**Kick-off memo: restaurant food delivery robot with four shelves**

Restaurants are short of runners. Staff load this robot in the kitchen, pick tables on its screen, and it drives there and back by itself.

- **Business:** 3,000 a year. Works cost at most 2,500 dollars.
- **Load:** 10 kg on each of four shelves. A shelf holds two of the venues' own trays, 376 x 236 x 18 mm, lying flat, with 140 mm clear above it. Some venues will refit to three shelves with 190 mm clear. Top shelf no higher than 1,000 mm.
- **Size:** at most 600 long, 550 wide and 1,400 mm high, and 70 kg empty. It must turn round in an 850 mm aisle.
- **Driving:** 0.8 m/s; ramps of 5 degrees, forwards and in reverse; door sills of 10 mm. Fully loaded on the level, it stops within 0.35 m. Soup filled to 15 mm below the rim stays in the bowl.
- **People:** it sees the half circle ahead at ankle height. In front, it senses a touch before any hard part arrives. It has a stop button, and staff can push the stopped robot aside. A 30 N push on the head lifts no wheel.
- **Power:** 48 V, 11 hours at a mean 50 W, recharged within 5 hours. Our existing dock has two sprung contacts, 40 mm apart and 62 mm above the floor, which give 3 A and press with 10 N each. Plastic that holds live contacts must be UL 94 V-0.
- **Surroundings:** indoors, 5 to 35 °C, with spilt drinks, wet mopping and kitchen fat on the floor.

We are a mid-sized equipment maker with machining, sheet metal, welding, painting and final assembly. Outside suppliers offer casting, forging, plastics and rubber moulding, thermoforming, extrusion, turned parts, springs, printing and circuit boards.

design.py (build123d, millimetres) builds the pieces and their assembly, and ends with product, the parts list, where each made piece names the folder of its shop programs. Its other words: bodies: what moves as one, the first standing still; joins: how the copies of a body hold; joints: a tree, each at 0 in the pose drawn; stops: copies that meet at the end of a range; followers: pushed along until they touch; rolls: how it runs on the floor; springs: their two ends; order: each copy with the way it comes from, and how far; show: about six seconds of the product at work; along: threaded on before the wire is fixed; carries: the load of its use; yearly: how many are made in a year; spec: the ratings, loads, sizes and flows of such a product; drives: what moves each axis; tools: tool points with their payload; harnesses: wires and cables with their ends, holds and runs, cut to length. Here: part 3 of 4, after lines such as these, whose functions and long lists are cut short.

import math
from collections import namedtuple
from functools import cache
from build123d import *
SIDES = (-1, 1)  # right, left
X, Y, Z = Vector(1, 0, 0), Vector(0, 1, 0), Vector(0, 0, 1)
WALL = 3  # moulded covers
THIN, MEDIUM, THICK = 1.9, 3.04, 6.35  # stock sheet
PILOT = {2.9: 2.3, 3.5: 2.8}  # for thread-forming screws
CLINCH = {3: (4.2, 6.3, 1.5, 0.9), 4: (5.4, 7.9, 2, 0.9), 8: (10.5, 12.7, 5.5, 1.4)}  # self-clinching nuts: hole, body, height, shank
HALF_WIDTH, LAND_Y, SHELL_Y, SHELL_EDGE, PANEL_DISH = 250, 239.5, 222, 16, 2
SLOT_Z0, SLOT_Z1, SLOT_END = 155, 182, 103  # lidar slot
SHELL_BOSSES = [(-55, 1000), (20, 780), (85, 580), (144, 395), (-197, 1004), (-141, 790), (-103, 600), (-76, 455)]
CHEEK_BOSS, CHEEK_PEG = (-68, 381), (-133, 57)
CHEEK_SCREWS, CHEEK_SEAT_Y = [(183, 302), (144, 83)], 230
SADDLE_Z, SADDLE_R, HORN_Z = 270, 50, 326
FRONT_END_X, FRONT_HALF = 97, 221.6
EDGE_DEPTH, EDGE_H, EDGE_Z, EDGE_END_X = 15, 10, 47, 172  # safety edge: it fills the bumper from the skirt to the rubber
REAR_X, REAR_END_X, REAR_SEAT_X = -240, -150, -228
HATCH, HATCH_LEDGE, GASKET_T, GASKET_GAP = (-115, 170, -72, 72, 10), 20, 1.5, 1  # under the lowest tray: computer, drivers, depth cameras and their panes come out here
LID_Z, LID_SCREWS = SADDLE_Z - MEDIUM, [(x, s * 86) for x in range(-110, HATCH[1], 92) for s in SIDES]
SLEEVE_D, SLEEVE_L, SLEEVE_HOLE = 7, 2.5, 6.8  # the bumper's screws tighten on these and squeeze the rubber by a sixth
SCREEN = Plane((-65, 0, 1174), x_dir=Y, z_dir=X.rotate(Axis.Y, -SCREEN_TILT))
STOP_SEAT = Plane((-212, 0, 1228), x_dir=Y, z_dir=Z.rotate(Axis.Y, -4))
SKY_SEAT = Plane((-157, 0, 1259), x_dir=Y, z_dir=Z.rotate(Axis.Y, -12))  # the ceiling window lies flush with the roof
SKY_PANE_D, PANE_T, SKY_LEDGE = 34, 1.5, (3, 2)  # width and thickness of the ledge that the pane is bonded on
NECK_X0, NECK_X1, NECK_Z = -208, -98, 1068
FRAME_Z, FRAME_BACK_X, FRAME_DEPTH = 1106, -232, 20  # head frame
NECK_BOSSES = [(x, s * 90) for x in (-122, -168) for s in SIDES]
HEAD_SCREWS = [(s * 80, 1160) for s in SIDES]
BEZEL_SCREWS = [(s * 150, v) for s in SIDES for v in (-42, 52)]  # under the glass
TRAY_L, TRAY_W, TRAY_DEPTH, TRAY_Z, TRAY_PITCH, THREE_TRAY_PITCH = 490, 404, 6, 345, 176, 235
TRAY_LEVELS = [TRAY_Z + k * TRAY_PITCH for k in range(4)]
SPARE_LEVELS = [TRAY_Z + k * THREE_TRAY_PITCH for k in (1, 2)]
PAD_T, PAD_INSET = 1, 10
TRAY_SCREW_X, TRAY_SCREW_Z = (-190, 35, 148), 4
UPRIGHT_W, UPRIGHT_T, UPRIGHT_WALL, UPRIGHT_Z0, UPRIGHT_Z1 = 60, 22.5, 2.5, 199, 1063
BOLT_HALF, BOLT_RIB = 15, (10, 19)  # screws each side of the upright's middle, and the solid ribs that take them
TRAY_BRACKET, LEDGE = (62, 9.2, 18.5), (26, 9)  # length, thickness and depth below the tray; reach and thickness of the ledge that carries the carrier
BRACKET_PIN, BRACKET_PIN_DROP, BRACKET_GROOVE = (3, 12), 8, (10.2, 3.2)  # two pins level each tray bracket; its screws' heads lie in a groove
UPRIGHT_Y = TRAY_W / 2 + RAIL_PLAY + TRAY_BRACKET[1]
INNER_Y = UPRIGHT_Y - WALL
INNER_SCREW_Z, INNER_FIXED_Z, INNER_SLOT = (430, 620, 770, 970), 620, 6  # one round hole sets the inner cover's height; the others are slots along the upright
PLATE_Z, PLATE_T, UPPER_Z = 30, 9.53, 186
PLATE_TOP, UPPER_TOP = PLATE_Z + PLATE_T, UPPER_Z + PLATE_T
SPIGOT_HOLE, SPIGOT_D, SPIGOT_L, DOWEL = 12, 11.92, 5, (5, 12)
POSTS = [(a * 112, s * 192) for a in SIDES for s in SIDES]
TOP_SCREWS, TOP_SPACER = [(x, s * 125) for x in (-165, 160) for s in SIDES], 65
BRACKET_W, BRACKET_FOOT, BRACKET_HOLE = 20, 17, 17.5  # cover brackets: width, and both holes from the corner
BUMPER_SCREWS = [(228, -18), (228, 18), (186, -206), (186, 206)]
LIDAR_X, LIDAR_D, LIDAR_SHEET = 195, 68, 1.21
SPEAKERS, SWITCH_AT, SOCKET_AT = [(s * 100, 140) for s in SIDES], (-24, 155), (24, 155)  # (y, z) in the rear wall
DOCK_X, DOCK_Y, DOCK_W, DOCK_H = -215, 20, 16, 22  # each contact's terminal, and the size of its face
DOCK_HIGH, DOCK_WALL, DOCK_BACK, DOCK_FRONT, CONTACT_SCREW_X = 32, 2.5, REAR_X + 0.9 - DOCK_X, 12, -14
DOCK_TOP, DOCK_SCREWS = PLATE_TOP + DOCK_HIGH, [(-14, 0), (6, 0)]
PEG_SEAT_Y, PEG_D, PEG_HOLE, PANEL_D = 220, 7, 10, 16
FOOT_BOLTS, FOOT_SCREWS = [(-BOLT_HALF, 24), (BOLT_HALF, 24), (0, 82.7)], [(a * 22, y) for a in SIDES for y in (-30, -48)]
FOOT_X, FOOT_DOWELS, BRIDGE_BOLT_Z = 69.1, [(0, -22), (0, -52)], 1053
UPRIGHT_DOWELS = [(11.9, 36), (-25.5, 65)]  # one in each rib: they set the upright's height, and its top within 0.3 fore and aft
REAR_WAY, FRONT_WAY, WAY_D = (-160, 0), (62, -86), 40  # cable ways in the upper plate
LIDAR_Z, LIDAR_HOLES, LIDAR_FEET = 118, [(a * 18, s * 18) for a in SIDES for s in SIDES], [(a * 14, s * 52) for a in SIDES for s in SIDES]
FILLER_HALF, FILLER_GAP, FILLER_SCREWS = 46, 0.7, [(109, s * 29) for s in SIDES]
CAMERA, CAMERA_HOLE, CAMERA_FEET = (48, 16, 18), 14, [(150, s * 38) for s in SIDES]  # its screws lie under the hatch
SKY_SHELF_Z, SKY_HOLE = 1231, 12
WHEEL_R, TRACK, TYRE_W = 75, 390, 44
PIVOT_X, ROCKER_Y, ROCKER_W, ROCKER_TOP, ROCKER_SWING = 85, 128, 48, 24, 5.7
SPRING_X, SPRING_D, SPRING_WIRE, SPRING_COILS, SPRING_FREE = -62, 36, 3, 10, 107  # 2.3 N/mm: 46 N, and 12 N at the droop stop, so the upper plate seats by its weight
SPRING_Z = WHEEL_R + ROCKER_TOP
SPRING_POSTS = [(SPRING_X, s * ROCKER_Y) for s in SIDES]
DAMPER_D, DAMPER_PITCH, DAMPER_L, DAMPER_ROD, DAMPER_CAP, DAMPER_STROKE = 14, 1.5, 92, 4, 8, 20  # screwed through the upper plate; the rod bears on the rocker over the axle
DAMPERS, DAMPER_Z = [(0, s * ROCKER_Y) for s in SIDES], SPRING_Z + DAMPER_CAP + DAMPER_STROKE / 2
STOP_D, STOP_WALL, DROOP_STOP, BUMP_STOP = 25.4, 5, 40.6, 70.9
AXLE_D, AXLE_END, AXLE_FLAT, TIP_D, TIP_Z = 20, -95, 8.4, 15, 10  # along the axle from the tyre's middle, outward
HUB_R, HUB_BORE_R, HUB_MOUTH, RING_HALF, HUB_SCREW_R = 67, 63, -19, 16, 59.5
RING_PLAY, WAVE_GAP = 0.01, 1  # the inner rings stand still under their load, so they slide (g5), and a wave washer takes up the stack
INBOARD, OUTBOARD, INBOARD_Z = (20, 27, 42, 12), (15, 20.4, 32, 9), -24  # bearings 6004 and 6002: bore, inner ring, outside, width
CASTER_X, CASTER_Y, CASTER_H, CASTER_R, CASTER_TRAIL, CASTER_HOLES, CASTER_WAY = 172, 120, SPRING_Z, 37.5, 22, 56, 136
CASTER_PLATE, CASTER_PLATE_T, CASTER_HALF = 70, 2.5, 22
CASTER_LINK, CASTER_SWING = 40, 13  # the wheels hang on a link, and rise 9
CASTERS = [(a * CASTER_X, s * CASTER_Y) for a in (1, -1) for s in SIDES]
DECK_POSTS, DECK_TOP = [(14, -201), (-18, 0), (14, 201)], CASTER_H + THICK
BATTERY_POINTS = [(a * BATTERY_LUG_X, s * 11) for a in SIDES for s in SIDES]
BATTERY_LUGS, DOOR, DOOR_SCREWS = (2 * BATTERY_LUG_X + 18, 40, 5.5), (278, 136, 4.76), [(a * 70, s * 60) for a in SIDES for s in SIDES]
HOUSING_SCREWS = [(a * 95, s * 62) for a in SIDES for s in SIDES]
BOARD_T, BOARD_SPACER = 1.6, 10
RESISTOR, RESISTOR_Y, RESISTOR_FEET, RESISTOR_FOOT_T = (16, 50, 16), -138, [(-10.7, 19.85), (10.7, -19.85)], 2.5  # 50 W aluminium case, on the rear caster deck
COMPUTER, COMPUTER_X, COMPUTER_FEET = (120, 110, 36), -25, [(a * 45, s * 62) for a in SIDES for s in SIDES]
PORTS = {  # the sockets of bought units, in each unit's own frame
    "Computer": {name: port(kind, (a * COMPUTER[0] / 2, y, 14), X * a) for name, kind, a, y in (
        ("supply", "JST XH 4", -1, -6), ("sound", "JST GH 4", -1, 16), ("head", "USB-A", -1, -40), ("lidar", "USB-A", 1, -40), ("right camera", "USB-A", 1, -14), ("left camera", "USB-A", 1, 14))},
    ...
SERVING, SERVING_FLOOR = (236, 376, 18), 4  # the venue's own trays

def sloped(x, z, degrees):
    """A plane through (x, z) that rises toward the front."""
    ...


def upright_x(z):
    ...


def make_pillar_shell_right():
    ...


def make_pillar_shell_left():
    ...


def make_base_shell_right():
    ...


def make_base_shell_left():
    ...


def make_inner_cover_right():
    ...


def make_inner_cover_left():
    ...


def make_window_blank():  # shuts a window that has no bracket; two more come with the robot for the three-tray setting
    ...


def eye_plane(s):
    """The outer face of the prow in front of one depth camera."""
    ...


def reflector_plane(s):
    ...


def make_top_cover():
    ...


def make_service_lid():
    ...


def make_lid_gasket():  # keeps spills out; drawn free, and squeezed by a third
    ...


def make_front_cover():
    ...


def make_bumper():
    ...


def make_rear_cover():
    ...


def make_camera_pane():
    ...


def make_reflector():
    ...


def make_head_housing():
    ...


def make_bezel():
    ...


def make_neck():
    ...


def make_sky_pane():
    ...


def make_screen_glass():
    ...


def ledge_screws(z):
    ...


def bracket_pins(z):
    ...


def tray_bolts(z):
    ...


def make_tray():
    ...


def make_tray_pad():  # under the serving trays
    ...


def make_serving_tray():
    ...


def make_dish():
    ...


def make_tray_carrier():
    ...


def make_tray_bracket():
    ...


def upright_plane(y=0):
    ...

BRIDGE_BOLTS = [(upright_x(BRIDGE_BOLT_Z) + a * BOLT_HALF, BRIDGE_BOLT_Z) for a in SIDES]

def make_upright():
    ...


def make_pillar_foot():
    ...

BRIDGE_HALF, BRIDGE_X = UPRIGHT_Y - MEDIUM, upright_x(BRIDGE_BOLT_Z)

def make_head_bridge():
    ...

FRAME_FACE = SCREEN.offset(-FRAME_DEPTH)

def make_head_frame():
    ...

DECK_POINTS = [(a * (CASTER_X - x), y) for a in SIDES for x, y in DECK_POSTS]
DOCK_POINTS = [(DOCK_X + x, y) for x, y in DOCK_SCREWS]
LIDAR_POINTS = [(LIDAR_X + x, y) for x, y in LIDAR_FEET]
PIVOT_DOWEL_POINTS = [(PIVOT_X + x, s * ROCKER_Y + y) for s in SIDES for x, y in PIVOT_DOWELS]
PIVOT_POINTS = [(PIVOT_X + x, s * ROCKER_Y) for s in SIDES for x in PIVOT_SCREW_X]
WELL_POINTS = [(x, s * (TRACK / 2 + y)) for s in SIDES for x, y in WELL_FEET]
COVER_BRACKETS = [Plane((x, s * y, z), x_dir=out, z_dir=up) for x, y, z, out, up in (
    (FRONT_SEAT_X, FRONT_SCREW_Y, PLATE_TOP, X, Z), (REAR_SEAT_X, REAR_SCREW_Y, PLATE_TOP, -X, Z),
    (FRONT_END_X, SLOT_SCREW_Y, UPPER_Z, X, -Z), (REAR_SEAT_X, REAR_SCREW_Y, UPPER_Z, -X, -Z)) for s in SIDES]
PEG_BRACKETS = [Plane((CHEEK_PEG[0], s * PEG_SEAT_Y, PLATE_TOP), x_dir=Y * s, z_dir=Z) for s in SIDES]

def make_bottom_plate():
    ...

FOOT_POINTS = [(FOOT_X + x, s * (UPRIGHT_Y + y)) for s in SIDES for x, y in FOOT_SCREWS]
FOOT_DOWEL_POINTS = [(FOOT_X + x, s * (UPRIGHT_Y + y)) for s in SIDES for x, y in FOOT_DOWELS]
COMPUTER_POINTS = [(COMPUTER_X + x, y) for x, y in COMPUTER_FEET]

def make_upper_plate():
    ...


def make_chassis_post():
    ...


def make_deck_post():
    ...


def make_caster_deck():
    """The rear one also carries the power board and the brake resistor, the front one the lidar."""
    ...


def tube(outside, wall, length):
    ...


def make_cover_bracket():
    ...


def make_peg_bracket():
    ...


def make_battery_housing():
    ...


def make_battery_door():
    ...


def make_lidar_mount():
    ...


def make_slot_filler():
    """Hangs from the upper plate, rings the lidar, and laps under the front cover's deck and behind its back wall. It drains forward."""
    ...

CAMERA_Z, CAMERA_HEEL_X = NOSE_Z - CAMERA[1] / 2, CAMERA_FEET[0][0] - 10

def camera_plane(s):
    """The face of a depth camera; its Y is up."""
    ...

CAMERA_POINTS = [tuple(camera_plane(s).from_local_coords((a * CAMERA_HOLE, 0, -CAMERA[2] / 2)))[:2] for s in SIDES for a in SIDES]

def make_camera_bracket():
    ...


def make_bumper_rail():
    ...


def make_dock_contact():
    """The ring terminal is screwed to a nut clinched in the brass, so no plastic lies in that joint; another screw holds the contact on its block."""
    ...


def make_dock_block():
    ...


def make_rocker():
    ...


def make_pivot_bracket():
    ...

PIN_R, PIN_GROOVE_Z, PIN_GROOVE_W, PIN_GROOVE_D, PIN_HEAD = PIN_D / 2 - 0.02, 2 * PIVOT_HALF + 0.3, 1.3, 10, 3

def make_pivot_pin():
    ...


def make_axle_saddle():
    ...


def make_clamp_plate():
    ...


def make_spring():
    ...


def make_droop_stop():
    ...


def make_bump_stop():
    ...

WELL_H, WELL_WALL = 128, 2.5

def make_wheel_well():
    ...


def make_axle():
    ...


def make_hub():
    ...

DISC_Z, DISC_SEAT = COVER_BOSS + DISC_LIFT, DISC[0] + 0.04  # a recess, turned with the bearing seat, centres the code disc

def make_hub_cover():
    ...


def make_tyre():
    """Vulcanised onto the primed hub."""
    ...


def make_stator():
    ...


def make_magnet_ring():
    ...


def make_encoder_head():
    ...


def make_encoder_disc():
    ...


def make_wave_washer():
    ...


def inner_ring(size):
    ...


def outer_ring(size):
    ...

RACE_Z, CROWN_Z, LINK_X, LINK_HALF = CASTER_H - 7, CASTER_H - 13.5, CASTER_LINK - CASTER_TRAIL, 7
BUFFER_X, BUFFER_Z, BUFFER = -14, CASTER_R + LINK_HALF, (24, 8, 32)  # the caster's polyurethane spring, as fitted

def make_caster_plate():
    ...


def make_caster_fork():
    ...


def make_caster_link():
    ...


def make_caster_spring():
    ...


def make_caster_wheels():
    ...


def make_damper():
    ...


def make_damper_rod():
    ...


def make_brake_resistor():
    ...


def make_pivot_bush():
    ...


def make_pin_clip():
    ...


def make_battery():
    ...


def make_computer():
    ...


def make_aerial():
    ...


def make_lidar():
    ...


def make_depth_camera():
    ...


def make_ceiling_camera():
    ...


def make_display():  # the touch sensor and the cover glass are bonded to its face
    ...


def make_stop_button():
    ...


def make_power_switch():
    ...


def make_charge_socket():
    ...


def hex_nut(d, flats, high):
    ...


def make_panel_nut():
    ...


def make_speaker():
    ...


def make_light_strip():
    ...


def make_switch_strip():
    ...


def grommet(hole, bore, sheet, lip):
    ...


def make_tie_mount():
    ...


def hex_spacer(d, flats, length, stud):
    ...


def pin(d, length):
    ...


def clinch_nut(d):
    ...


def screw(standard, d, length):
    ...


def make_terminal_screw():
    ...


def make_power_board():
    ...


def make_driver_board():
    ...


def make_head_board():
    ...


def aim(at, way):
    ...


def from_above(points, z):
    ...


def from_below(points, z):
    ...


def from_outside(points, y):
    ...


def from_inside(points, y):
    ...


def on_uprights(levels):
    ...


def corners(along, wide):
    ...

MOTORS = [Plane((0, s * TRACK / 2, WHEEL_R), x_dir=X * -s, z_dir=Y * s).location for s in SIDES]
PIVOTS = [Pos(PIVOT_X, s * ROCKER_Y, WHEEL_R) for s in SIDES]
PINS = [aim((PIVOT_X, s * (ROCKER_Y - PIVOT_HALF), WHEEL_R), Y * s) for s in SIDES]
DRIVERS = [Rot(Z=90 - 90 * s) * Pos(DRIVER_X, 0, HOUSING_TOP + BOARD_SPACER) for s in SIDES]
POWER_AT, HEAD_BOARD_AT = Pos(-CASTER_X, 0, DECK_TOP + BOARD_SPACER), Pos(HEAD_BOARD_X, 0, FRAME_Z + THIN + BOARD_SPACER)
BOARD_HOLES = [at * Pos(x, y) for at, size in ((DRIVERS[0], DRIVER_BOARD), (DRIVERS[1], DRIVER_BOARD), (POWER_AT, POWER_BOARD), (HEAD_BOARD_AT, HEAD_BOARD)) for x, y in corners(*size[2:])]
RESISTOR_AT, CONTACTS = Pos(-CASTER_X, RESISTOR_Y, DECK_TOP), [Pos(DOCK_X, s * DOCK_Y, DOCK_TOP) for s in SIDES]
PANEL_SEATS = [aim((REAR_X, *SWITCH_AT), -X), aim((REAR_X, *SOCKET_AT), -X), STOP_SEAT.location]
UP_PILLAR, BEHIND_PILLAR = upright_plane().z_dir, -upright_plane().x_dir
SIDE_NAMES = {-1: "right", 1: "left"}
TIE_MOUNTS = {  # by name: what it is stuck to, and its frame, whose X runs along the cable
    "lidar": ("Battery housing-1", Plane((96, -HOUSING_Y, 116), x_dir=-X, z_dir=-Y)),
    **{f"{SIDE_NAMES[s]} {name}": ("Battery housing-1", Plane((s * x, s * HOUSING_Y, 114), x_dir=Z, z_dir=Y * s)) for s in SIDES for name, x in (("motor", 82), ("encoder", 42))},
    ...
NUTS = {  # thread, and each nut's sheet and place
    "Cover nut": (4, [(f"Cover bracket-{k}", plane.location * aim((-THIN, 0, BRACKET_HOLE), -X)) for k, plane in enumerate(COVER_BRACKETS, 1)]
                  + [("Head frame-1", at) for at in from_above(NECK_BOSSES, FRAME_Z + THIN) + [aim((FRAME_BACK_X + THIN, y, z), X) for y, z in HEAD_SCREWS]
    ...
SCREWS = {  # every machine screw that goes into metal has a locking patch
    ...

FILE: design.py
    "Pivot screw": ("ISO7380", 6, 12, from_above(PIVOT_POINTS, PLATE_TOP + MEDIUM)),
    "Post screw": ("ISO7380-2", 8, 20, [at for points, top in ((POSTS + SPRING_POSTS, UPPER_TOP), (DECK_POINTS, DECK_TOP)) for at in from_below(points, PLATE_Z) + from_above(points, top)]),
    "Caster screw": ("ISO7380", 6, 10, from_below([(x + u, y + v) for x, y in CASTERS for u, v in corners(CASTER_HOLES, CASTER_HOLES)], CASTER_H - CASTER_PLATE_T)),
    "Resistor screw": ("ISO7380", 3, 8, [RESISTOR_AT * at for at in from_above(RESISTOR_FEET, RESISTOR_FOOT_T)]),
    "Filler screw": ("ISO7380", 4, 16, from_above(FILLER_SCREWS, UPPER_TOP)),
    "Bracket screw": ("ISO7380", 5, 10, [plane.location * Pos(-BRACKET_FOOT, 0, THIN) for plane in PEG_BRACKETS + COVER_BRACKETS]),
    "Well screw": ("ISO7380", 4, 10, from_above(WELL_POINTS, PLATE_TOP + WELL_WALL)),
    "Battery screw": ("ISO7380", 4, 10, from_above(BATTERY_POINTS, PLATE_Z + BATTERY_LUGS[2])),
    "Door screw": ("ISO7380", 5, 12, from_below(DOOR_SCREWS, PLATE_Z - DOOR[2])),

    "Lid screw": ("TAPPING", 3.5, 13, from_above(LID_SCREWS, SADDLE_Z)),
    "Housing screw": ("ISO7380", 4, 8, from_above(HOUSING_SCREWS, PLATE_TOP + THIN)),
    "Board screw": ("ISO7380", 3, 6, [at * Pos(Z=BOARD_T) for at in BOARD_HOLES]),
    "Dock screw": ("ISO7380", 4, 10, from_above(DOCK_POINTS, PLATE_TOP + WALL)),
    "Contact screw": ("TAPPING", 3.5, 13, [at * Pos(CONTACT_SCREW_X, 0, THIN) for at in CONTACTS]),
    "Lidar screw": ("ISO7380", 3, 8, from_below([(LIDAR_X + x, y) for x, y in LIDAR_HOLES], LIDAR_Z - LIDAR_SHEET)),
    "Mount screw": ("ISO7380", 4, 8, from_above(LIDAR_POINTS, DECK_TOP + LIDAR_SHEET) + from_above(CAMERA_FEET, UPPER_TOP + THIN)),
    "Camera screw": ("ISO7380", 3, 6, from_below(CAMERA_POINTS, CAMERA_Z - THIN) + from_below([(SKY_SEAT.origin.X, s * SKY_HOLE) for s in SIDES], SKY_SHELF_Z - THIN)),
    "Computer screw": ("ISO7380", 4, 8, from_above(COMPUTER_POINTS, UPPER_TOP + 2)),
    "Foot screw": ("ISO7380", 6, 16, from_above(FOOT_POINTS, UPPER_TOP + THICK)),
    "Upright bolt": ("ISO7380", 6, 30, from_outside([(FOOT_X + x, UPPER_TOP + z) for x, z in FOOT_BOLTS], UPRIGHT_Y + UPRIGHT_T)),
    "Bridge bolt": ("ISO7380", 5, 16, from_inside(BRIDGE_BOLTS, BRIDGE_HALF)),
    "Ledge screw": ("ISO7380", 5, 16, [at for z in TRAY_LEVELS for at in from_inside(ledge_screws(z), UPRIGHT_Y - TRAY_BRACKET[1] + BRACKET_GROOVE[1])]),
    "Tray bolt": ("ISO7380", 5, 12, [at for z in TRAY_LEVELS for at in from_above(tray_bolts(z), z - WALL)]),
    "Tray screw": ("ISO7050", 2.9, 9.5, [at for z in TRAY_LEVELS for at in from_outside([(x, z + TRAY_SCREW_Z) for x in TRAY_SCREW_X], TRAY_W / 2 - 0.15)]),
    "Inner screw": ("ISO7380", 4, 10, from_inside([(upright_x(z) + BOLT_HALF, z) for z in INNER_SCREW_Z], INNER_Y)),
    "Shell screw": ("TAPPING", 3.5, 13, from_inside(SHELL_BOSSES, SHELL_Y - WALL) + from_inside([CHEEK_BOSS], SHELL_Y - WALL)),
    "Cheek screw": ("TAPPING", 3.5, 13, from_outside(CHEEK_SCREWS, CHEEK_SEAT_Y + WALL)),
    "Top screw": ("ISO7380", 4, 10, from_above(TOP_SCREWS, UPPER_TOP + TOP_SPACER + WALL)),
    "Cover screw": ("ISO7380", 4, 8, [plane.location * aim((WALL, 0, BRACKET_HOLE), X) for plane in COVER_BRACKETS]),
    "Bumper screw": ("ISO7380", 4, 12, from_below(BUMPER_SCREWS, PLATE_Z - SLEEVE_L - THIN)),
    "Neck screw": ("ISO7045", 4, 45, from_below(NECK_BOSSES, NECK_Z)),
    "Head screw": ("ISO7380", 4, 8, [aim((FRAME_BACK_X - WALL, y, z), -X) for y, z in HEAD_SCREWS]),
    "Bezel screw": ("ISO7380", 4, 8, [FRAME_FACE.location * Pos(u, v, WALL) for u, v in BEZEL_SCREWS]),
}


def placed(piece, places):
    return [at * piece for at in places]


def screws(name):
    return placed(screw(*SCREWS[name][:3]), SCREWS[name][3])


def nuts(name):
    return placed(clinch_nut(NUTS[name][0]), [at for _, at in NUTS[name][1]])


def in_motors(piece, z=0):
    return placed(piece, [at * Pos(Z=z) for at in MOTORS])


if __name__ == "__main__":
    assembly = Compound(children=[
        Pos(Z=PLATE_Z) * make_bottom_plate(),  # Bottom plate-1
        Pos(Z=UPPER_Z) * make_upper_plate(),  # Upper plate-1
        *placed(make_chassis_post(), from_above(POSTS + SPRING_POSTS, PLATE_TOP)),  # Chassis post
        *placed(make_caster_deck(), [Rot(Z=turn) * Pos(-CASTER_X, 0, CASTER_H) for turn in (0, 180)]),  # Caster deck
        *placed(make_deck_post(), from_above(DECK_POINTS, PLATE_TOP)),  # Deck post
        *placed(pin(*DOWEL), from_above(PIVOT_DOWEL_POINTS, PLATE_TOP - 7) + from_above(FOOT_DOWEL_POINTS, UPPER_TOP - 7)),  # Dowel
        *placed(pin(*DOWEL), from_outside([(FOOT_X + x, UPPER_TOP + z) for x, z in UPRIGHT_DOWELS], UPRIGHT_Y - THICK)),  # Dowel
        *placed(make_caster_plate(), from_above(CASTERS, 0)),  # Caster plate
        *placed(make_caster_fork(), from_above(CASTERS, 0)),  # Caster fork
        *placed(make_caster_link(), from_above(CASTERS, 0)),  # Caster link
        *placed(make_caster_spring(), [Pos(x + BUFFER_X, y, BUFFER_Z) for x, y in CASTERS]),  # Caster spring
        *placed(make_caster_wheels(), [aim((x - CASTER_TRAIL, y, CASTER_R), Y) for x, y in CASTERS]),  # Caster wheels
        *placed(make_cover_bracket(), [plane.location for plane in COVER_BRACKETS]),  # Cover bracket
        *placed(make_peg_bracket(), [plane.location for plane in PEG_BRACKETS]),  # Peg bracket
        *placed(grommet(PEG_HOLE, PEG_D - 0.6, THIN, 1.6), [plane.location * aim((-THIN, 0, BRACKET_HOLE), X) for plane in PEG_BRACKETS]),  # Peg grommet
        *placed(make_pivot_bracket(), PIVOTS),  # Pivot bracket
        *placed(make_rocker(), PIVOTS),  # Rocker
        *placed(make_pivot_bush(), [at * aim((0, s * ROCKER_W / 2, 0), Y * s) for at in PIVOTS for s in SIDES]),  # Pivot bush
        *placed(make_pivot_pin(), PINS),  # Pivot pin
        *placed(make_pin_clip(), [Plane(at.position + Y * (s * (PIN_GROOVE_Z + 0.05)), x_dir=-Z, z_dir=Y * s).location for s, at in zip(SIDES, PINS)]),  # Pin clip
        *placed(make_axle_saddle(), [at * Pos(Z=ROCKER_Y - TRACK / 2) for at in MOTORS]),  # Axle saddle
        *placed(make_clamp_plate(), [Pos(0, s * ROCKER_Y, WHEEL_R - AXLE_FLAT) for s in SIDES]),  # Clamp plate
        *placed(make_spring(), from_above(SPRING_POSTS, SPRING_Z)),  # Spring
        *placed(make_damper(), from_above(DAMPERS, DAMPER_Z)),  # Damper
        *placed(make_damper_rod(), from_above(DAMPERS, SPRING_Z)),  # Damper rod
        *placed(hex_nut(DAMPER_D, 21, 7), from_above(DAMPERS, UPPER_TOP)),  # Damper nut
        *placed(make_droop_stop(), from_above(SPRING_POSTS, PLATE_TOP)),  # Droop stop
        *placed(make_bump_stop(), from_above(SPRING_POSTS, UPPER_Z - BUMP_STOP)),  # Bump stop
        *placed(make_wheel_well(), [Pos(0, s * TRACK / 2, PLATE_TOP) * Rot(Z=90 - 90 * s) for s in SIDES]),  # Wheel well
        *in_motors(make_axle()),  # Axle
        *in_motors(make_stator()),  # Stator
        *in_motors(make_magnet_ring()),  # Magnet ring
        *in_motors(make_hub()),  # Hub
        *in_motors(make_hub_cover()),  # Hub cover
        *in_motors(make_tyre()),  # Tyre
        *in_motors(make_encoder_head()),  # Encoder head
        *in_motors(make_encoder_disc(), DISC_Z),  # Encoder disc
        *in_motors(inner_ring(INBOARD), INBOARD_Z),  # Inboard bearing inner
        *in_motors(outer_ring(INBOARD), INBOARD_Z),  # Inboard bearing outer
        *in_motors(inner_ring(OUTBOARD), TIP_Z),  # Outboard bearing inner
        *in_motors(outer_ring(OUTBOARD), TIP_Z),  # Outboard bearing outer
        *in_motors(make_wave_washer(), TIP_Z - WAVE_GAP),  # Wave washer
        Pos(Z=PLATE_Z) * make_battery(),  # Battery-1
        Pos(Z=PLATE_Z) * make_battery_door(),  # Battery door-1
        Pos(Z=PLATE_TOP) * make_battery_housing(),  # Battery housing-1
        *placed(make_driver_board(), DRIVERS),  # Driver board
        POWER_AT * make_power_board(),  # Power board-1
        HEAD_BOARD_AT * make_head_board(),  # Head board-1
        *placed(hex_spacer(3, 5.5, BOARD_SPACER, 5), [at * Pos(Z=-BOARD_SPACER) for at in BOARD_HOLES]),  # Board spacer
        Pos(DOCK_X, 0, DOCK_TOP) * make_dock_block(),  # Dock block-1
        *placed(make_dock_contact(), CONTACTS),  # Dock contact
        *placed(make_terminal_screw(), [at * Pos(Z=THIN) for at in CONTACTS]),  # Terminal screw
        RESISTOR_AT * make_brake_resistor(),  # Brake resistor-1
        Pos(LIDAR_X, 0, DECK_TOP) * make_lidar_mount(),  # Lidar mount-1
        Location() * make_slot_filler(),  # Slot filler-1
        Pos(LIDAR_X, 0, LIDAR_Z) * make_lidar(),  # Lidar-1
        Pos(COMPUTER_X, 0, UPPER_TOP) * make_computer(),  # Computer-1
        aim((COMPUTER_X, COMPUTER[1] / 2, UPPER_TOP + 20), Y) * make_aerial(),  # Aerial-1
        Pos(Z=UPPER_TOP) * make_camera_bracket(),  # Camera bracket-1
        *placed(make_depth_camera(), [camera_plane(s).location for s in SIDES]),  # Depth camera
        *placed(grommet(WAY_D, WAY_D - 5, PLATE_T, 2), from_above([REAR_WAY, FRONT_WAY], UPPER_Z)),  # Cable grommet
        *placed(make_tie_mount(), [plane.location for _, plane in TIE_MOUNTS.values()]),  # Tie mount
        *placed(hex_spacer(4, 8, TOP_SPACER, 6), from_above(TOP_SCREWS, UPPER_TOP)),  # Cover spacer
        *placed(make_pillar_foot(), [Pos(FOOT_X, s * UPRIGHT_Y, UPPER_TOP) * Rot(Z=90 - 90 * s) for s in SIDES]),  # Pillar foot
        *placed(make_upright(), [upright_plane(s * (UPRIGHT_Y + UPRIGHT_T / 2)).location for s in SIDES]),  # Upright
        Pos(BRIDGE_X, 0, NECK_Z) * make_head_bridge(),  # Head bridge-1
        *nuts("Cover nut"),  # Cover nut
        *nuts("Board nut"),  # Board nut
        *nuts("Rocker nut"),  # Rocker nut
        *nuts("Terminal nut"),  # Terminal nut
        Location() * make_front_cover(),  # Front cover-1
        Location() * make_top_cover(),  # Top cover-1
        Location() * make_rear_cover(),  # Rear cover-1
        Location() * make_bumper(),  # Bumper-1
        Pos(Z=PLATE_Z - SLEEVE_L - THIN) * make_bumper_rail(),  # Bumper rail-1
        *placed(tube(SLEEVE_D, 1.35, SLEEVE_L), from_below(BUMPER_SCREWS, PLATE_Z)),  # Bumper sleeve
        Pos(Z=LID_Z) * make_service_lid(),  # Service lid-1
        Pos(Z=LID_Z - GASKET_GAP) * make_lid_gasket(),  # Lid gasket-1
        Pos(Z=EDGE_Z - EDGE_H / 2) * make_switch_strip(),  # Switch strip-1
        sloped(FRONT_END_X, SLOT_Z0 + 0.5, -0.6).location * make_light_strip(),  # Light strip-1
        *placed(make_camera_pane(), [eye_plane(s).offset(-WALL - PANE_T - 0.02).location for s in SIDES]),  # Camera pane
        *placed(make_reflector(), [reflector_plane(s).location for s in SIDES]),  # Reflector
        PANEL_SEATS[0] * make_power_switch(),  # Power switch-1
        PANEL_SEATS[1] * make_charge_socket(),  # Charge socket-1
        PANEL_SEATS[2] * make_stop_button(),  # Stop button-1
        *placed(make_panel_nut(), [at * Pos(Z=-WALL) for at in PANEL_SEATS]),  # Panel nut
        *placed(make_speaker(), [aim((REAR_X + WALL, y, z), X) for y, z in SPEAKERS]),  # Speaker
        Location() * make_inner_cover_right(),  # Right inner cover-1
        Location() * make_inner_cover_left(),  # Left inner cover-1
        Location() * make_pillar_shell_right(),  # Right pillar shell-1
        Location() * make_pillar_shell_left(),  # Left pillar shell-1
        Location() * make_base_shell_right(),  # Right base shell-1
        Location() * make_base_shell_left(),  # Left base shell-1
        *placed(make_tray_bracket(), on_uprights(TRAY_LEVELS)),  # Tray bracket
        *placed(pin(*BRACKET_PIN), [at for z in TRAY_LEVELS for at in from_outside(bracket_pins(z), UPRIGHT_Y - 7)]),  # Bracket pin
        *placed(make_window_blank(), on_uprights(SPARE_LEVELS)),  # Window blank
        *placed(make_tray_carrier(), [Pos(Z=z) for z in TRAY_LEVELS]),  # Tray carrier
        *placed(make_tray(), [Pos(Z=z) for z in TRAY_LEVELS]),  # Tray
        *placed(make_tray_pad(), [Pos(Z=z) for z in TRAY_LEVELS]),  # Tray pad
        Location() * make_neck(),  # Neck-1
        Location() * make_head_housing(),  # Head housing-1
        Location() * make_head_frame(),  # Head frame-1
        Pos(SKY_SEAT.origin.X, 0, SKY_SHELF_Z) * make_ceiling_camera(),  # Ceiling camera-1
        SKY_SEAT.location * make_sky_pane(),  # Ceiling pane-1
        SCREEN.location * make_bezel(),  # Bezel-1
        SCREEN.location * make_display(),  # Display-1
        SCREEN.location * make_screen_glass(),  # Screen glass-1
        *placed(make_serving_tray(), [Pos(a * (SERVING[0] / 2 + 1), 0, z + PAD_T) for z in TRAY_LEVELS for a in (1, -1)]),  # Serving tray
        *placed(make_dish(), [Pos(x, y, TRAY_LEVELS[-1] + PAD_T + SERVING_FLOOR) * Rot(Z=35) for x, y in ((118, -82), (118, 88), (-108, -88), (-108, 88))]),  # Dish
        *screws("Hub screw"),  # Hub screw
        *screws("Clamp bolt"),  # Clamp bolt
        *screws("Pivot screw"),  # Pivot screw
        *screws("Post screw"),  # Post screw
        *screws("Caster screw"),  # Caster screw
        *screws("Resistor screw"),  # Resistor screw
        *screws("Filler screw"),  # Filler screw
        *screws("Bracket screw"),  # Bracket screw
        *screws("Well screw"),  # Well screw
        *screws("Battery screw"),  # Battery screw
        *screws("Door screw"),  # Door screw
        *screws("Lid screw"),  # Lid screw
        *screws("Housing screw"),  # Housing screw
        *screws("Board screw"),  # Board screw
        *screws("Dock screw"),  # Dock screw
        *screws("Contact screw"),  # Contact screw
        *screws("Lidar screw"),  # Lidar screw
        *screws("Mount screw"),  # Mount screw
        *screws("Camera screw"),  # Camera screw
        *screws("Computer screw"),  # Computer screw
        *screws("Foot screw"),  # Foot screw
        *screws("Upright bolt"),  # Upright bolt
        *screws("Bridge bolt"),  # Bridge bolt
        *screws("Ledge screw"),  # Ledge screw
        *screws("Tray bolt"),  # Tray bolt
        *screws("Tray screw"),  # Tray screw
        *screws("Inner screw"),  # Inner screw
        *screws("Shell screw"),  # Shell screw
        *screws("Cheek screw"),  # Cheek screw
        *screws("Top screw"),  # Top screw
        *screws("Cover screw"),  # Cover screw
        *screws("Bumper screw"),  # Bumper screw
        *screws("Neck screw"),  # Neck screw
        *screws("Head screw"),  # Head screw
        *screws("Bezel screw"),  # Bezel screw
    ])


# ---------------------------------------------------------------- pieces

def made(name, material, finish):
    return {name: {"folder": name.lower().replace(" ", "_"), "material": material, "finish": finish}}


def bought(name, what, material, finish, grams, *threads):
    return {name: {"bought": what, "material": material, "finish": finish, "grams": grams, **({"threads": list(threads)} if threads else {})}}


def thread(d, pitch, start, end, male=False):
    return {"male": male, "d": d, "pitch": pitch, "from": list(start), "to": list(end)}


WHITE, BLACK, BLACK_PAINT = "#f2f3f1 plastic", "#1d1e21 plastic", "#1b1c1e paint"
CASTER = "sprung twin-wheel swivel caster 75 mm with ball races and soft treads, plate 70 x 70, 70 kg; polyurethane spring 40 N/mm, preload 90 N, travel 9 mm"
DAMPER = f"hydraulic damper M{DAMPER_D} x {DAMPER_PITCH}, stroke {DAMPER_STROKE} mm, 250 N s/m, with a 10 N return spring"
MOTOR = "frameless outer-rotor brushless motor 126 x 32, 18 slots, 20 poles, 48 V 100 W, 1 N m/A, 1 ohm, with three Hall sensors and thermistor"
TOUCHSCREEN = "11.6 inch 1080p projected-capacitive touchscreen with bonded cover glass and Android computer, 12 V 10 W"
PANEL_THREAD = thread(PANEL_D, 1, (0, 0, 0), (0, 0, -12), True)
FAMILIES = [
    (("Right pillar shell", "Left pillar shell", "Right base shell", "Left base shell"), "PC-ABS", WHITE),
    (("Right inner cover", "Left inner cover", "Top cover", "Front cover", "Rear cover", "Neck", "Head housing"), "PC-ABS", BLACK),
    (("Tray", "Bezel"), "PC-ABS", "#2b3036 plastic"), (("Tray pad",), "silicone", "#23272c rubber"), (("Wheel well",), "ABS", BLACK), (("Dock block",), "PA6-GF30 V0", BLACK),
    (("Bottom plate", "Battery door", "Head bridge"), "mild steel S235", BLACK_PAINT), (("Upper plate",), "aluminium 6061-T6", BLACK_PAINT),
    (("Tray carrier",), "structural steel S355", BLACK_PAINT), (("Rocker", "Clamp plate"), "structural steel S355", "zinc steel"), (("Lid gasket",), "foam", "black rubber"),
    (("Caster deck", "Pivot bracket", "Pillar foot"), "mild steel S235", "zinc steel"), (("Slot filler",), "steel DC01", BLACK_PAINT),
    (("Cover bracket", "Peg bracket", "Battery housing", "Camera bracket", "Bumper rail", "Head frame"), "steel DC01", "zinc steel"),
    (("Chassis post", "Deck post", "Pivot pin"), "free-cutting steel 11SMnPb30", "zinc steel"), (("Axle",), "steel C45", "blackened steel"), (("Spring",), "spring steel", "blackened steel"),
    (("Upright", "Axle saddle"), "aluminium 6063-T6", "aluminium"), (("Tray bracket",), "aluminium 6063-T6", "black anodised aluminium"),
    (("Service lid", "Lidar mount"), "aluminium 5052-H32", "black anodised aluminium"), (("Hub", "Hub cover"), "aluminium A380", "aluminium"),
    (("Tyre",), "rubber NBR", "black rubber"), (("Window blank",), "TPE", BLACK),
    (("Droop stop", "Bump stop"), "rubber NR", "black rubber"), (("Bumper",), "rubber NBR", "#33363c rubber"), (("Dock contact",), "brass C260", "nickel"),
    (("Camera pane", "Ceiling pane"), "acrylic", "clear"), (("Reflector",), "acrylic", "#b5281c plastic"), (("Power board", "Driver board", "Head board"), "FR4", "green plastic"),
]
PIECES = [
    *[made(name, material, finish) for names, material, finish in FAMILIES for name in names],
    bought("Stator", MOTOR, "steel", "copper", 950),
    bought("Magnet ring", MOTOR, "steel", "steel", 780,
           *[thread(3, 0.5, Vector(HUB_SCREW_R, 0, -RING_HALF).rotate(Axis.Z, 60 * k), Vector(HUB_SCREW_R, 0, 9 - RING_HALF).rotate(Axis.Z, 60 * k)) for k in range(6)]),
    bought("Encoder head", "optical encoder read head, 5 V", "FR4", "green plastic", 14),
    bought("Encoder disc", "reflective code disc, 1024 lines", "stainless steel 304", "chrome", 8),
    *[{f"{name} bearing {part}": {"bought": f"BEARING {size}"}} for name, size in (("Inboard", 6004), ("Outboard", 6002)) for part in ("inner", "outer")],
    {"Wave washer": {"bought": "wave spring washer 15.4 x 20.4 x 0.3, 1.6 high, 60 N at 1.0", "material": "spring steel", "finish": "blackened steel", "grams": 0.4, "flexible": True}},
    {"Dowel": {"bought": "ISO2338 {}x{}".format(*DOWEL)}}, {"Bracket pin": {"bought": "ISO2338 {}x{}".format(*BRACKET_PIN)}},
    bought("Caster plate", CASTER, "steel", "zinc steel", 150), bought("Caster fork", CASTER, "steel", "zinc steel", 220), bought("Caster wheels", CASTER, "PA6", "grey plastic", 140),
    bought("Caster link", CASTER, "steel", "zinc steel", 45), bought("Caster spring", CASTER, "TPU", "#c98a2b rubber", 7),
    bought("Damper", DAMPER, "steel", "blackened steel", 80, thread(DAMPER_D, DAMPER_PITCH, (0, 0, 0), (0, 0, DAMPER_L), True)), bought("Damper rod", DAMPER, "steel", "chrome", 8),
    {"Damper nut": {"bought": f"ISO4035 M{DAMPER_D}x{DAMPER_PITCH}"}},
    bought("Brake resistor", "aluminium-housed wirewound resistor 33 ohm 50 W, with leads", "aluminium", "#c9a23c paint", 35),
    bought("Pivot bush", "flanged plain bush 12 x 14 x 7", "sintered bronze", "bronze", 4), {"Pin clip": {"bought": "DIN6799 10"}},
    {"Cover nut": {"bought": "CLINCH M4"}}, {"Board nut": {"bought": "CLINCH M3"}}, {"Terminal nut": {"bought": "CLINCH M4"}},
    bought("Terminal screw", "pan head screw M4 x 8 with captive conical spring washer, DIN 6900-5", "steel", "nickel", 2, thread(4, 0.7, (0, 0, 0), (0, 0, -7), True)),
    bought("Rocker nut", "self-clinching nut M8", "steel", "zinc steel", 3.5, thread(8, 1.25, (0, 0, CLINCH[8][2]), (0, 0, -CLINCH[8][3]))),
    bought("Bumper sleeve", "spacer 4.3 x 7 x 2.5", "steel", "zinc steel", 0.5),
    bought("Battery", "lithium battery pack 48 V 14 Ah, 13 cells in series, with BMS protection, thermistor, fuse and XT30 socket", "ABS", "#2468b4 plastic", 3800),
    bought("Computer", "fanless navigation computer 12 V 15 W with CAN, USB, audio and WLAN", "aluminium", "black anodised aluminium", 620,
           thread(6.35, 0.7, (0, COMPUTER[1] / 2, 20), (0, COMPUTER[1] / 2 + 6, 20), True)),
    bought("Aerial", "2.4 GHz stub aerial, SMA", "ABS", BLACK, 9, thread(6.35, 0.7, (0, 0, 0), (0, 0, 7))),
    bought("Lidar", "2D lidar 20 m, USB 5 V 2.5 W", "ABS", BLACK, 210, *[thread(3, 0.5, (x, y, 0), (x, y, 8)) for x, y in LIDAR_HOLES]),
    bought("Depth camera", "stereo depth camera 90 degrees, USB 5 V 2 W", "aluminium", "black anodised aluminium", 35,
           *[thread(3, 0.5, (a * CAMERA_HOLE, -CAMERA[1] / 2, -CAMERA[2] / 2), (a * CAMERA_HOLE, 6 - CAMERA[1] / 2, -CAMERA[2] / 2)) for a in SIDES]),
    bought("Ceiling camera", "infrared camera module 120 degrees, USB 5 V 2 W", "aluminium", "black anodised aluminium", 35, *[thread(3, 0.5, (0, s * SKY_HOLE, 0), (0, s * SKY_HOLE, 6)) for s in SIDES]),
    bought("Display", TOUCHSCREEN, "aluminium", "#1c2350 plastic", 560), bought("Screen glass", TOUCHSCREEN, "glass", "#0d0f1a plastic", 250),
    bought("Stop button", "latching emergency stop button 16 mm, two NC contacts 24 V 3 A", "PC", "red plastic", 22, PANEL_THREAD),
    bought("Power switch", "latching push switch 16 mm, 60 V 3 A", "stainless steel 304", "stainless steel", 16, PANEL_THREAD),
    bought("Charge socket", "GX16 three-pin panel socket 125 V 7 A", "zinc", "nickel", 12, PANEL_THREAD),
    bought("Panel nut", "panel nut M16 x 1", "brass", "nickel", 3, thread(PANEL_D, 1, (0, 0, 0), (0, 0, -3))),
    bought("Speaker", "speaker 50 mm 4 ohm 3 W with adhesive ring", "steel", "blackened steel", 45),
    bought("Light strip", "self-adhesive blue LED strip 12 V 4 W", "silicone", "#2a1cff plastic", 25),
    bought("Switch strip", f"self-adhesive safety edge switch {EDGE_DEPTH} x {EDGE_H}, 24 V, closes within 2 mm, 8k2 end resistor", "rubber NBR", "black rubber", 70),
    bought("Cable grommet", "grommet for a 40 mm hole in a 9.5 mm plate", "rubber EPDM", "black rubber", 4), bought("Peg grommet", "grommet for a 10 mm hole", "rubber EPDM", "black rubber", 0.4),
    bought("Tie mount", "self-adhesive cable tie mount 19 x 19", "PA6", "white plastic", 0.7),
    bought("Board spacer", f"hex spacer M3 x {BOARD_SPACER}, male-female", "brass", "brass", 2, thread(3, 0.5, (0, 0, 0), (0, 0, -5), True), thread(3, 0.5, (0, 0, BOARD_SPACER), (0, 0, BOARD_SPACER - 7))),
    bought("Cover spacer", f"hex spacer M4 x {TOP_SPACER}, male-female", "steel", "zinc steel", 28, thread(4, 0.7, (0, 0, 0), (0, 0, -6), True), thread(4, 0.7, (0, 0, TOP_SPACER), (0, 0, TOP_SPACER - 9))),
    *[{name: {"bought": f"{standard} {'' if d in PILOT else 'M'}{d}x{length}"}} for name, (standard, d, length, _) in SCREWS.items() if name not in ("Post screw", "Tray screw")],
    bought("Post screw", "flanged button head screw ISO 7380-2 M8 x 20", "steel", "zinc steel", 12, thread(8, 1.25, (0, 0, 0), (0, 0, -20), True)),
    bought("Tray screw", "countersunk tapping screw ISO 7050 ST2.9 x 9.5", "steel", "zinc steel", 0.4, thread(2.9, -1.1, (0, 0, -1.3), (0, 0, -9.5), True)),
    {"Serving tray": {"bought": "lacquered serving tray 376 x 236", "material": "cedar", "finish": "#5e2312 paint", "grams": 280, "prop": True}},
    {"Dish": {"bought": "leaf-shaped dish", "material": "ceramic", "finish": "#ecd98c paint", "grams": 220, "prop": True}},
]


def copies(name, first, last=None):
    """Copies first to last of a piece, or its first so many."""
    return [f"{name}-{k}" for k in (range(first, last + 1) if last else range(1, first + 1))]


def share(name, k, count):
    """The k-th set of count copies."""
    return copies(name, (k - 1) * count + 1, k * count)


# ---------------------------------------------------------------- what moves, and what is joined

HANDS = [(k, s, SIDE_NAMES[s]) for k, s in enumerate(SIDES, 1)]
CASTER_NAMES = ["front right", "front left", "rear right", "rear left"]
bodies, joints, joins, stops, springs = {"chassis": ["Bottom plate-1"]}, [], [], [], []

for k, s, hand in HANDS:
    bodies[f"{hand} rocker"] = [f"{name}-{k}" for name in ("Rocker", "Axle saddle", "Clamp plate", "Axle", "Stator", "Encoder head", "Inboard bearing inner", "Outboard bearing inner",
                                                          "Wave washer")]
    bodies[f"{hand} rocker"] += [copy for name in ("Pivot bush", "Clamp bolt", "Rocker nut") for copy in share(name, k, 2)]
    bodies[f"{hand} damper rod"] = [f"Damper rod-{k}"]
    bodies[f"{hand} wheel"] = [f"{name}-{k}" for name in ("Hub", "Hub cover", "Tyre", "Magnet ring", "Encoder disc", "Inboard bearing outer", "Outboard bearing outer")] + share("Hub screw", k, 6)
    joints += [{"name": f"{hand} suspension", "type": "hinge", "on": "chassis", "moves": f"{hand} rocker", "at": [PIVOT_X, s * ROCKER_Y, WHEEL_R], "axis": Y,
                "range": [-ROCKER_SWING, ROCKER_SWING]},
               {"name": f"{hand} damper", "type": "slide", "on": "chassis", "moves": f"{hand} damper rod", "at": [*DAMPERS[k - 1], DAMPER_Z], "axis": Z,
                "range": [-DAMPER_STROKE / 2, DAMPER_STROKE / 2]},
               {"name": f"{hand} wheel", "type": "hinge", "on": f"{hand} rocker", "moves": f"{hand} wheel", "at": [0, s * TRACK / 2, WHEEL_R], "axis": Y}]
    stops += [{"joint": f"{hand} suspension", "at": a * ROCKER_SWING, "between": [f"Rocker-{k}", f"{name} stop-{k}"]} for a, name in ((-1, "Droop"), (1, "Bump"))]
    springs.append({"copy": f"Spring-{k}", "from": ["chassis", [SPRING_X, s * ROCKER_Y, UPPER_Z]], "to": [f"{hand} rocker", [SPRING_X, s * ROCKER_Y, SPRING_Z]]})
    joins += [[f"{a}-{k}", f"{b}-{k}", how] for a, b, how in (
        ("Stator", "Axle", "press"), ("Encoder head", "Stator", "glue"), ("Inboard bearing outer", "Hub cover", "press"), ("Outboard bearing outer", "Hub", "press"),
        ("Magnet ring", "Hub", "glue"), ("Tyre", "Hub", "overmould"), ("Encoder disc", "Hub cover", "glue"))]
    joins += [[bush, f"Rocker-{k}", "press"] for bush in share("Pivot bush", k, 2)]
    joins += [[f"{name}-{k}", host, "glue"] for name, host in (("Droop stop", "Bottom plate-1"), ("Camera pane", "Top cover-1"), ("Reflector", "Top cover-1"), ("Speaker", "Rear cover-1"))]
    joins.append([f"Bump stop-{k}", f"Chassis post-{4 + k}", "press"])
for k, (name, (x, y)) in enumerate(zip(CASTER_NAMES, CASTERS), 1):
    bodies |= {f"{name} fork": [f"Caster fork-{k}", f"Caster spring-{k}"], f"{name} link": [f"Caster link-{k}"], f"{name} caster": [f"Caster wheels-{k}"]}
    joints += [{"name": f"{name} swivel", "type": "hinge", "on": "chassis", "moves": f"{name} fork", "at": [x, y, RACE_Z - 2], "axis": Z},
               {"name": f"{name} suspension", "type": "hinge", "on": f"{name} fork", "moves": f"{name} link", "at": [x + LINK_X, y, CASTER_R], "axis": Y, "range": [0, CASTER_SWING]},
               {"name": f"{name} caster", "type": "hinge", "on": f"{name} link", "moves": f"{name} caster", "at": [x - CASTER_TRAIL, y, CASTER_R], "axis": Y}]
    stops.append({"joint": f"{name} suspension", "at": 0, "between": [f"Caster link-{k}", f"Caster fork-{k}"]})
    springs.append({"copy": f"Caster spring-{k}", "from": [f"{name} fork", [x + BUFFER_X, y, BUFFER_Z + BUFFER[2]]], "to": [f"{name} link", [x + BUFFER_X, y, BUFFER_Z]]})
followers = [{"joint": f"{hand} damper", "between": [f"Damper rod-{k}", f"Rocker-{k}"], "toward": -1} for k, _, hand in HANDS]
# Tie mounts, strips, gasket, speakers and the touchscreen's glass are held by their adhesive tape
joins += [[f"Tie mount-{k}", host, "glue"] for k, (host, _) in enumerate(TIE_MOUNTS.values(), 1)]
# Clinch nuts hold by the sheet that flows into their knurled undercut, not by a tight shank
joins += [[f"{name}-{k}", host, "press"] for name, (_, seats) in NUTS.items() for k, (host, _) in enumerate(seats, 1)]
joins += [["Light strip-1", "Front cover-1", "glue"], ["Switch strip-1", "Front cover-1", "glue"], ["Ceiling pane-1", "Head housing-1", "glue"],
          ["Screen glass-1", "Bezel-1", "glue"], ["Lid gasket-1", "Top cover-1", "glue"]]
joins += [[dowel, host, "press"] for k, host in enumerate(("Bottom plate-1", "Upper plate-1"), 1) for dowel in share("Dowel", k, 4)]
joins += [[dowel, f"Pillar foot-{k}", "press"] for k in (1, 2) for dowel in share("Dowel", 4 + k, 2)]
joins += [[dowel, f"Tray bracket-{k}", "press"] for k in range(1, 9) for dowel in share("Bracket pin", k, 2)]
joins += [[f"Window blank-{k}", f"Upright-{2 - k % 2}", "press"] for k in range(1, 5)]
joins += [[f"Tray pad-{k}", f"Tray-{k}", "rests"] for k in range(1, 5)]
joins += [[f"Serving tray-{k}", f"Tray pad-{(k + 1) // 2}", "rests"] for k in range(1, 9)] + [[f"Dish-{k}", f"Serving tray-{6 + (k + 1) // 2}", "rests"] for k in range(1, 5)]


# ---------------------------------------------------------------- order of assembly

def put(what, way=None, travel=40, **more):
    return {"put": [what] if isinstance(what, str) else what, **({"from": way, "travel": travel} if way is not None else {}), **more}


def group(name, *steps):
    return {"group": name, "steps": list(steps)}


def both_sides(name, count, way, travel, first=1):
    """Equal sets on the right and on the left: way = 1 from outside, -1 from between the pillars."""
    return [put(copies(name, first + (k - 1) * count, first + k * count - 1), Y * (s * way), travel) for k, s, _ in HANDS]


def board_steps(name, k):
    return [put(share("Board spacer", k, 4), Z, 15), put(name, Z, 15), put(share("Board screw", k, 4), Z, 15)]


def bracket_steps(first, way):
    """Four cover brackets, each with its nut pressed in beforehand."""
    return [step for k, plane in enumerate(COVER_BRACKETS[first - 1:first + 3], first)
            for step in (group(f"bracket {k}", put(f"Cover bracket-{k}"), put(f"Cover nut-{k}", -plane.x_dir, 15)), put(f"@bracket {k}", way))]


def caster_steps(k):
    return [put([f"Caster {part}-{k}" for part in ("plate", "fork", "link", "spring", "wheels")], -Z), put(share("Caster screw", k, 4), -Z, 110)]


def deck_steps(k, name, caster):
    return [put(share("Deck post", k, 3), Z), put(share("Post screw", 4 + k, 3), -Z, 22),
            group(name, put(f"Caster deck-{k}"), *caster_steps(caster), *caster_steps(caster + 1)), put(f"@{name}", Z, 180), put(share("Post screw", 6 + k, 3), Z)]


def drive_steps(k, s, hand):
    out = Y * s
    return [
        # The hub comes from the mould with its tyre vulcanised on. Each bearing is pressed into its housing by its outer ring, and then slides onto the axle.
        group(f"{hand} hub", put(f"Hub-{k}"), put(f"Tyre-{k}", out, 50), put([f"Outboard bearing inner-{k}", f"Outboard bearing outer-{k}"], -out, 50)),
        group(f"{hand} hub cover", put(f"Hub cover-{k}"), put([f"Inboard bearing inner-{k}", f"Inboard bearing outer-{k}"], out), put(f"Encoder disc-{k}", out)),
        group(f"{hand} motor", put(f"Axle-{k}"), put([f"Stator-{k}", f"Magnet ring-{k}"], -out, 120), put(f"Encoder head-{k}", -out, 110),
              put(f"Wave washer-{k}", out), put(f"@{hand} hub", out, 60), put(f"@{hand} hub cover", -out, 100), put(share("Hub screw", k, 6), -out)),
        group(f"{hand} rocker", put(f"Rocker-{k}"), put(share("Rocker nut", k, 2), Z), *both_sides("Pivot bush", 1, 1, 20, 2 * k - 1),
              put(f"Axle saddle-{k}", -Z, 50), put(f"@{hand} motor", out, 70), put(f"Clamp plate-{k}", -Z), put(share("Clamp bolt", k, 2), -Z, 55)),
        put(share("Dowel", k, 2), Z), put(f"Pivot bracket-{k}", Z), put(share("Pivot screw", k, 2), Z), put(f"Droop stop-{k}", Z), put(f"@{hand} rocker", Z, 120),
        put(f"Pivot pin-{k}", -out, 70), put(f"Pin clip-{k}", Z), put(f"Wheel well-{k}", Z, 130), put(share("Well screw", k, 2), Z)]


def tray_steps(k):
    brackets = [step for n, s in enumerate(SIDES, 2 * k - 1)
                for step in (group(f"tray bracket {n}", put(f"Tray bracket-{n}"), put(share("Bracket pin", n, 2), Y * s, 15)), put(f"@tray bracket {n}", Y * -s, 20))]
    return [group(f"tray {k}", put(f"Tray carrier-{k}"), put(f"Tray-{k}", Z), *both_sides("Tray screw", 3, 1, 20, 6 * k - 5)),
            *brackets, *both_sides("Ledge screw", 2, -1, 25, 4 * k - 3), put(f"@tray {k}", path=[Z * 26, X * 520]), put(share("Tray bolt", k, 4), Z, 35)]


order = [
    put("Bottom plate-1"), *bracket_steps(1, Z), put(copies("Peg bracket", 2) + ["Tie mount-30"], Z), put(copies("Bracket screw", 6), Z), *both_sides("Peg grommet", 1, 1, 15),
    *[group(f"contact {k}", put(f"Dock contact-{k}"), put(f"Terminal nut-{k}", -Z, 25)) for k in (1, 2)],
    put("Dock block-1", Z), put(copies("Dock screw", 2), Z, 50), put("@contact 1", Z), put("@contact 2", Z), put(copies("Contact screw", 2), Z), put(copies("Terminal screw", 2), Z),
    *drive_steps(*HANDS[0]), *drive_steps(*HANDS[1]), *deck_steps(1, "rear casters", 3), *deck_steps(2, "front casters", 1), put("Brake resistor-1", Z), put(copies("Resistor screw", 2), Z),
    put(copies("Chassis post", 6), Z, 140), put(copies("Post screw", 6), -Z, 22), put(copies("Spring", 2), Z, 100), put(copies("Bump stop", 2), Z, 80),
    group("battery housing", put("Battery housing-1"), put(copies("Board nut", 8), -Z, 95)), put("@battery housing", Z, 160), put(copies("Housing screw", 4), Z),
    put(copies("Tie mount", 3), -Y, 15), put(copies("Tie mount", 4, 5), Y, 15),
    *board_steps("Driver board-1", 1), *board_steps("Driver board-2", 2), *board_steps("Power board-1", 3),
    group("lidar", put("Lidar mount-1"), put("Lidar-1", Z), put(copies("Lidar screw", 4), -Z)), put("@lidar", Z), put(copies("Mount screw", 4), Z),
    group("slot filler", put("Slot filler-1"), put(copies("Cover nut", 19, 20), -Z, 15)),
    *[group(f"{hand} foot", put(f"Pillar foot-{k}"), put(share("Dowel", 4 + k, 2), Y * s, 15)) for k, s, hand in HANDS],
    group("upper plate", put("Upper plate-1"), *bracket_steps(5, -Z), put(copies("Tie mount", 6, 11), -Z), put(copies("Bracket screw", 7, 10), -Z),
          put("@slot filler", -Z), put(copies("Filler screw", 2) + copies("Dowel", 5, 8), Z),
          put(copies("Cable grommet", 2) + copies("Tie mount", 12, 15), Z), put("@right foot", Z), put("@left foot", Z), put(copies("Foot screw", 8), Z)),
    put("@upper plate", Z, 60), put(copies("Post screw", 7, 12), Z), *[put([f"Damper-{k}", f"Damper rod-{k}"], Z, 100) for k in (1, 2)], put(copies("Damper nut", 2), Z),
    put("Computer-1", Z), put(copies("Computer screw", 4), Z), put("Aerial-1", Y, 15),
    group("cameras", put("Camera bracket-1"), put(copies("Depth camera", 2), Z), put(copies("Camera screw", 4), -Z)), put("@cameras", Z), put(copies("Mount screw", 5, 6), Z),
    put(copies("Cover spacer", 4), Z),
    group("front cover", put("Front cover-1"), put("Light strip-1", Z), put("Switch strip-1", X, 100)),
    put("@front cover", X, 180), put(copies("Cover screw", 2) + copies("Cover screw", 5, 6), X, 20),
    *both_sides("Upright", 1, 1, 40), *both_sides("Upright bolt", 3, 1, 40), put(copies("Tie mount", 16, 27), BEHIND_PILLAR, 15),
    group("rear cover", put("Rear cover-1"), put(["Power switch-1", "Charge socket-1"], -X), put(copies("Panel nut", 2) + copies("Speaker", 2), X)),
    put("@rear cover", -X, 110), put(copies("Cover screw", 3, 4) + copies("Cover screw", 7, 8), -X),
    group("top cover", put("Top cover-1"), *[put(f"Camera pane-{k}", -X, 25) for k in (1, 2)], put(copies("Reflector", 2), X)),
    put("@top cover", path=[Z * 85, UP_PILLAR * 840]), put(copies("Top screw", 4), Z), put("Lid gasket-1", Z), put("Service lid-1", Z), put(copies("Lid screw", len(LID_SCREWS)), Z),
    put("Head bridge-1", Z), *both_sides("Bridge bolt", 2, -1, 25),
    put("Right inner cover-1", path=[Y * 30, Z * -12, X * -520]), put("Left inner cover-1", path=[Y * -30, Z * -12, X * -520]), *both_sides("Inner screw", 4, -1, 20),
    *both_sides("Window blank", 1, -1, 15), *both_sides("Window blank", 1, -1, 15, 3),
    group("head housing", put("Head housing-1"), put("Ceiling pane-1", Z), put("Stop button-1", STOP_SEAT.z_dir), put("Panel nut-3", -STOP_SEAT.z_dir, 30)),
    group("head frame", put("Head frame-1"), put(copies("Cover nut", 9, 12), Z, 15), put(copies("Cover nut", 13, 14), X, 15), put(copies("Cover nut", 15, 18), -SCREEN.z_dir, 15),
          put(copies("Board nut", 9, 12), -Z, 15), put("Ceiling camera-1", Z), put(copies("Camera screw", 5, 6), -Z, 15),
          *board_steps("Head board-1", 4), put(copies("Tie mount", 28, 29), Z, 15)),
    put("Neck-1", Z), put("@head housing", Z, 50), put("@head frame", X, 240), put(copies("Neck screw", 4), -Z, 50), put(copies("Head screw", 2), -X),
    put("Bezel-1", SCREEN.z_dir), put(copies("Bezel screw", 4), SCREEN.z_dir),
    put(["Screen glass-1", "Display-1"], SCREEN.z_dir, 50),
    *[step for k in range(1, 5) for step in tray_steps(k)],
    put("Bumper-1", X, 130), put(copies("Bumper sleeve", 4), -Z, 15), put("Bumper rail-1", -Z, 15), put(copies("Bumper screw", 4), -Z, 15),
    put("Right pillar shell-1", -Y), put("Left pillar shell-1", Y), *both_sides("Shell screw", 8, -1, 30),
    put("Right base shell-1", -Y), put("Left base shell-1", Y), *both_sides("Shell screw", 1, -1, 30, 17), *both_sides("Cheek screw", 2, 1, 30),
    group("battery", put("Battery door-1"), put("Battery-1", Z), put(copies("Battery screw", 4), Z)), put("@battery", -Z, 100), put(copies("Door screw", 4), -Z, 15),
    put(copies("Tray pad", 4), path=[Z * 25, X * 520]),
    *[put(f"Serving tray-{k}", path=[Z * 25, X * (300 if k % 2 else -300)]) for k in range(1, 9)], put(copies("Dish", 4), Z),
]

# ---------------------------------------------------------------- wiring
# Rails
#   PACK, VBAT   battery, 48 V, 10 A (F1); charged at 3 A through a diode from the socket (J8) or the dock contacts (J9), which meet sprung ones on the dock
#   VMOT         VBAT through two stop switches in series (Q2, Q5), once Q8 has charged the drivers through a PTC; 48 V, 2.1 A rated and 6 A peak to each driver (J2, J3)
#                Braking current goes back to the pack; if that takes none, a chopper (U7, Q12, J12) holds every 48 V rail under 57 V with the brake resistor, 1.7 A
#   VSYS         VBAT through F2 (3 A) and the soft-starting Q1, whose gate the power switch pulls (J7); 48 V, 1.6 A: both converters, and each driver's logic
#   +12V         U3, 2.5 A: computer (J4), light strip (J11), stop loops, 3.3 V for the motion controller
#   RUN          +12V through the stop button's first contact and a switch that its second holds on; 70 mA for the coils of both braking relays (J2, J3)
#   +12V_HEAD    U4, 2.5 A, fused at 2 A on the head board: display (J5, left pillar)
#   5 V          the computer's and the display's USB ports, 0.5 A each; each driver board makes its own for the encoder
# Drives and inputs
#   hub motors        bridge on each driver board (J2), by three leads in the axle's groove, 5 A rated and 10 A peak. There is no holding brake: in a stop
#                     RUN falls, the bridges shut off, and the relays short the phases within 20 ms, whatever the controllers do; the robot can then be pushed slowly
#   encoders, Hall sensors, thermistors   each driver board's J3, by eight leads in the other groove; CAN joins drivers, power board and computer
#   stop button       each contact holds one stop switch on, and either cuts VMOT and RUN: head board J4 and J3, right pillar, power board J6
#   charging          the controller reads both inlets' voltage; the charger's plug also bridges PLUGGED to GND, which cuts VMOT
#   bumper switch     power board J10; its end resistor shows a broken wire
#   lidar, depth cameras   computer, by USB;   ceiling camera: display, by USB, and on through the right pillar;   speakers: computer

def on_board(board, ref, **more):
    return {"board": board, "ref": ref, **more}


def on_power(ref, **more):
    return on_board("Power board-1", ref, **more)


def in_head(ref):
    return on_board("Head board-1", ref, after="Head screw-2")


def plug(copy, place, name):
    kind, mouth = PORTS[copy.rsplit("-", 1)[0]][name]
    mouth = Plane(place * mouth.location)
    return {"on": copy, "by": kind, "at": mouth.origin, "out": mouth.z_dir, "row": mouth.x_dir}


def on_computer(name):
    return plug("Computer-1", Pos(COMPUTER_X, 0, UPPER_TOP), name)


def on_display(name):
    return plug("Display-1", SCREEN.location, name)


def tail(copy, by, at, out, **more):
    return {"on": copy, "by": by, "at": Vector(at), "out": out, **more}


def ties(d, *names, **more):
    """Cable ties round a bundle d across, on the mounts of these names."""
    mounts = [(name, list(TIE_MOUNTS).index(name) + 1, TIE_MOUNTS[name][1]) for name in names]
    return {name: {"tie": f"Tie mount-{k}", "at": plane.offset(5.2 + d / 2).origin, "along": plane.x_dir, **more} for name, k, plane in mounts}


def pin_to_pin(size, amps, *nets, a="a", b="b"):
    """Wires between like pins of two ends. A net is (name, colour) or, for a signal among supplies, (name, colour, size)."""
    return [[net[0], f"{a}.{pin}", f"{b}.{pin}", f"{net[2] if net[2:] else size} {net[1]}", 0.05 if net[2:] else amps] for pin, net in enumerate(nets, 1) if net]


def usb(a="a", b="b"):
    return [{"kind": "USB cable", "d": 3.5, "from": a, "to": b, "amps": 0.5}]


def link(name, after, a, b, way, holds=None, cover=None, **content):
    """A harness of one run."""
    run = ["a", *way, "b"]
    return {"name": name, "after": after, "ends": {"a": a, "b": b}, "holds": holds or {}, "runs": [{"via": run, "cover": cover} if cover else run], **content}


GND, CANH, CANL = ("GND", "black"), ("CANH", "yellow", "AWG24"), ("CANL", "green", "AWG24")
STOP_LOOP = [("STOP_1A", "red"), ("STOP_1B", "orange"), ("STOP_2A", "violet"), ("STOP_2B", "white")]
harnesses = []
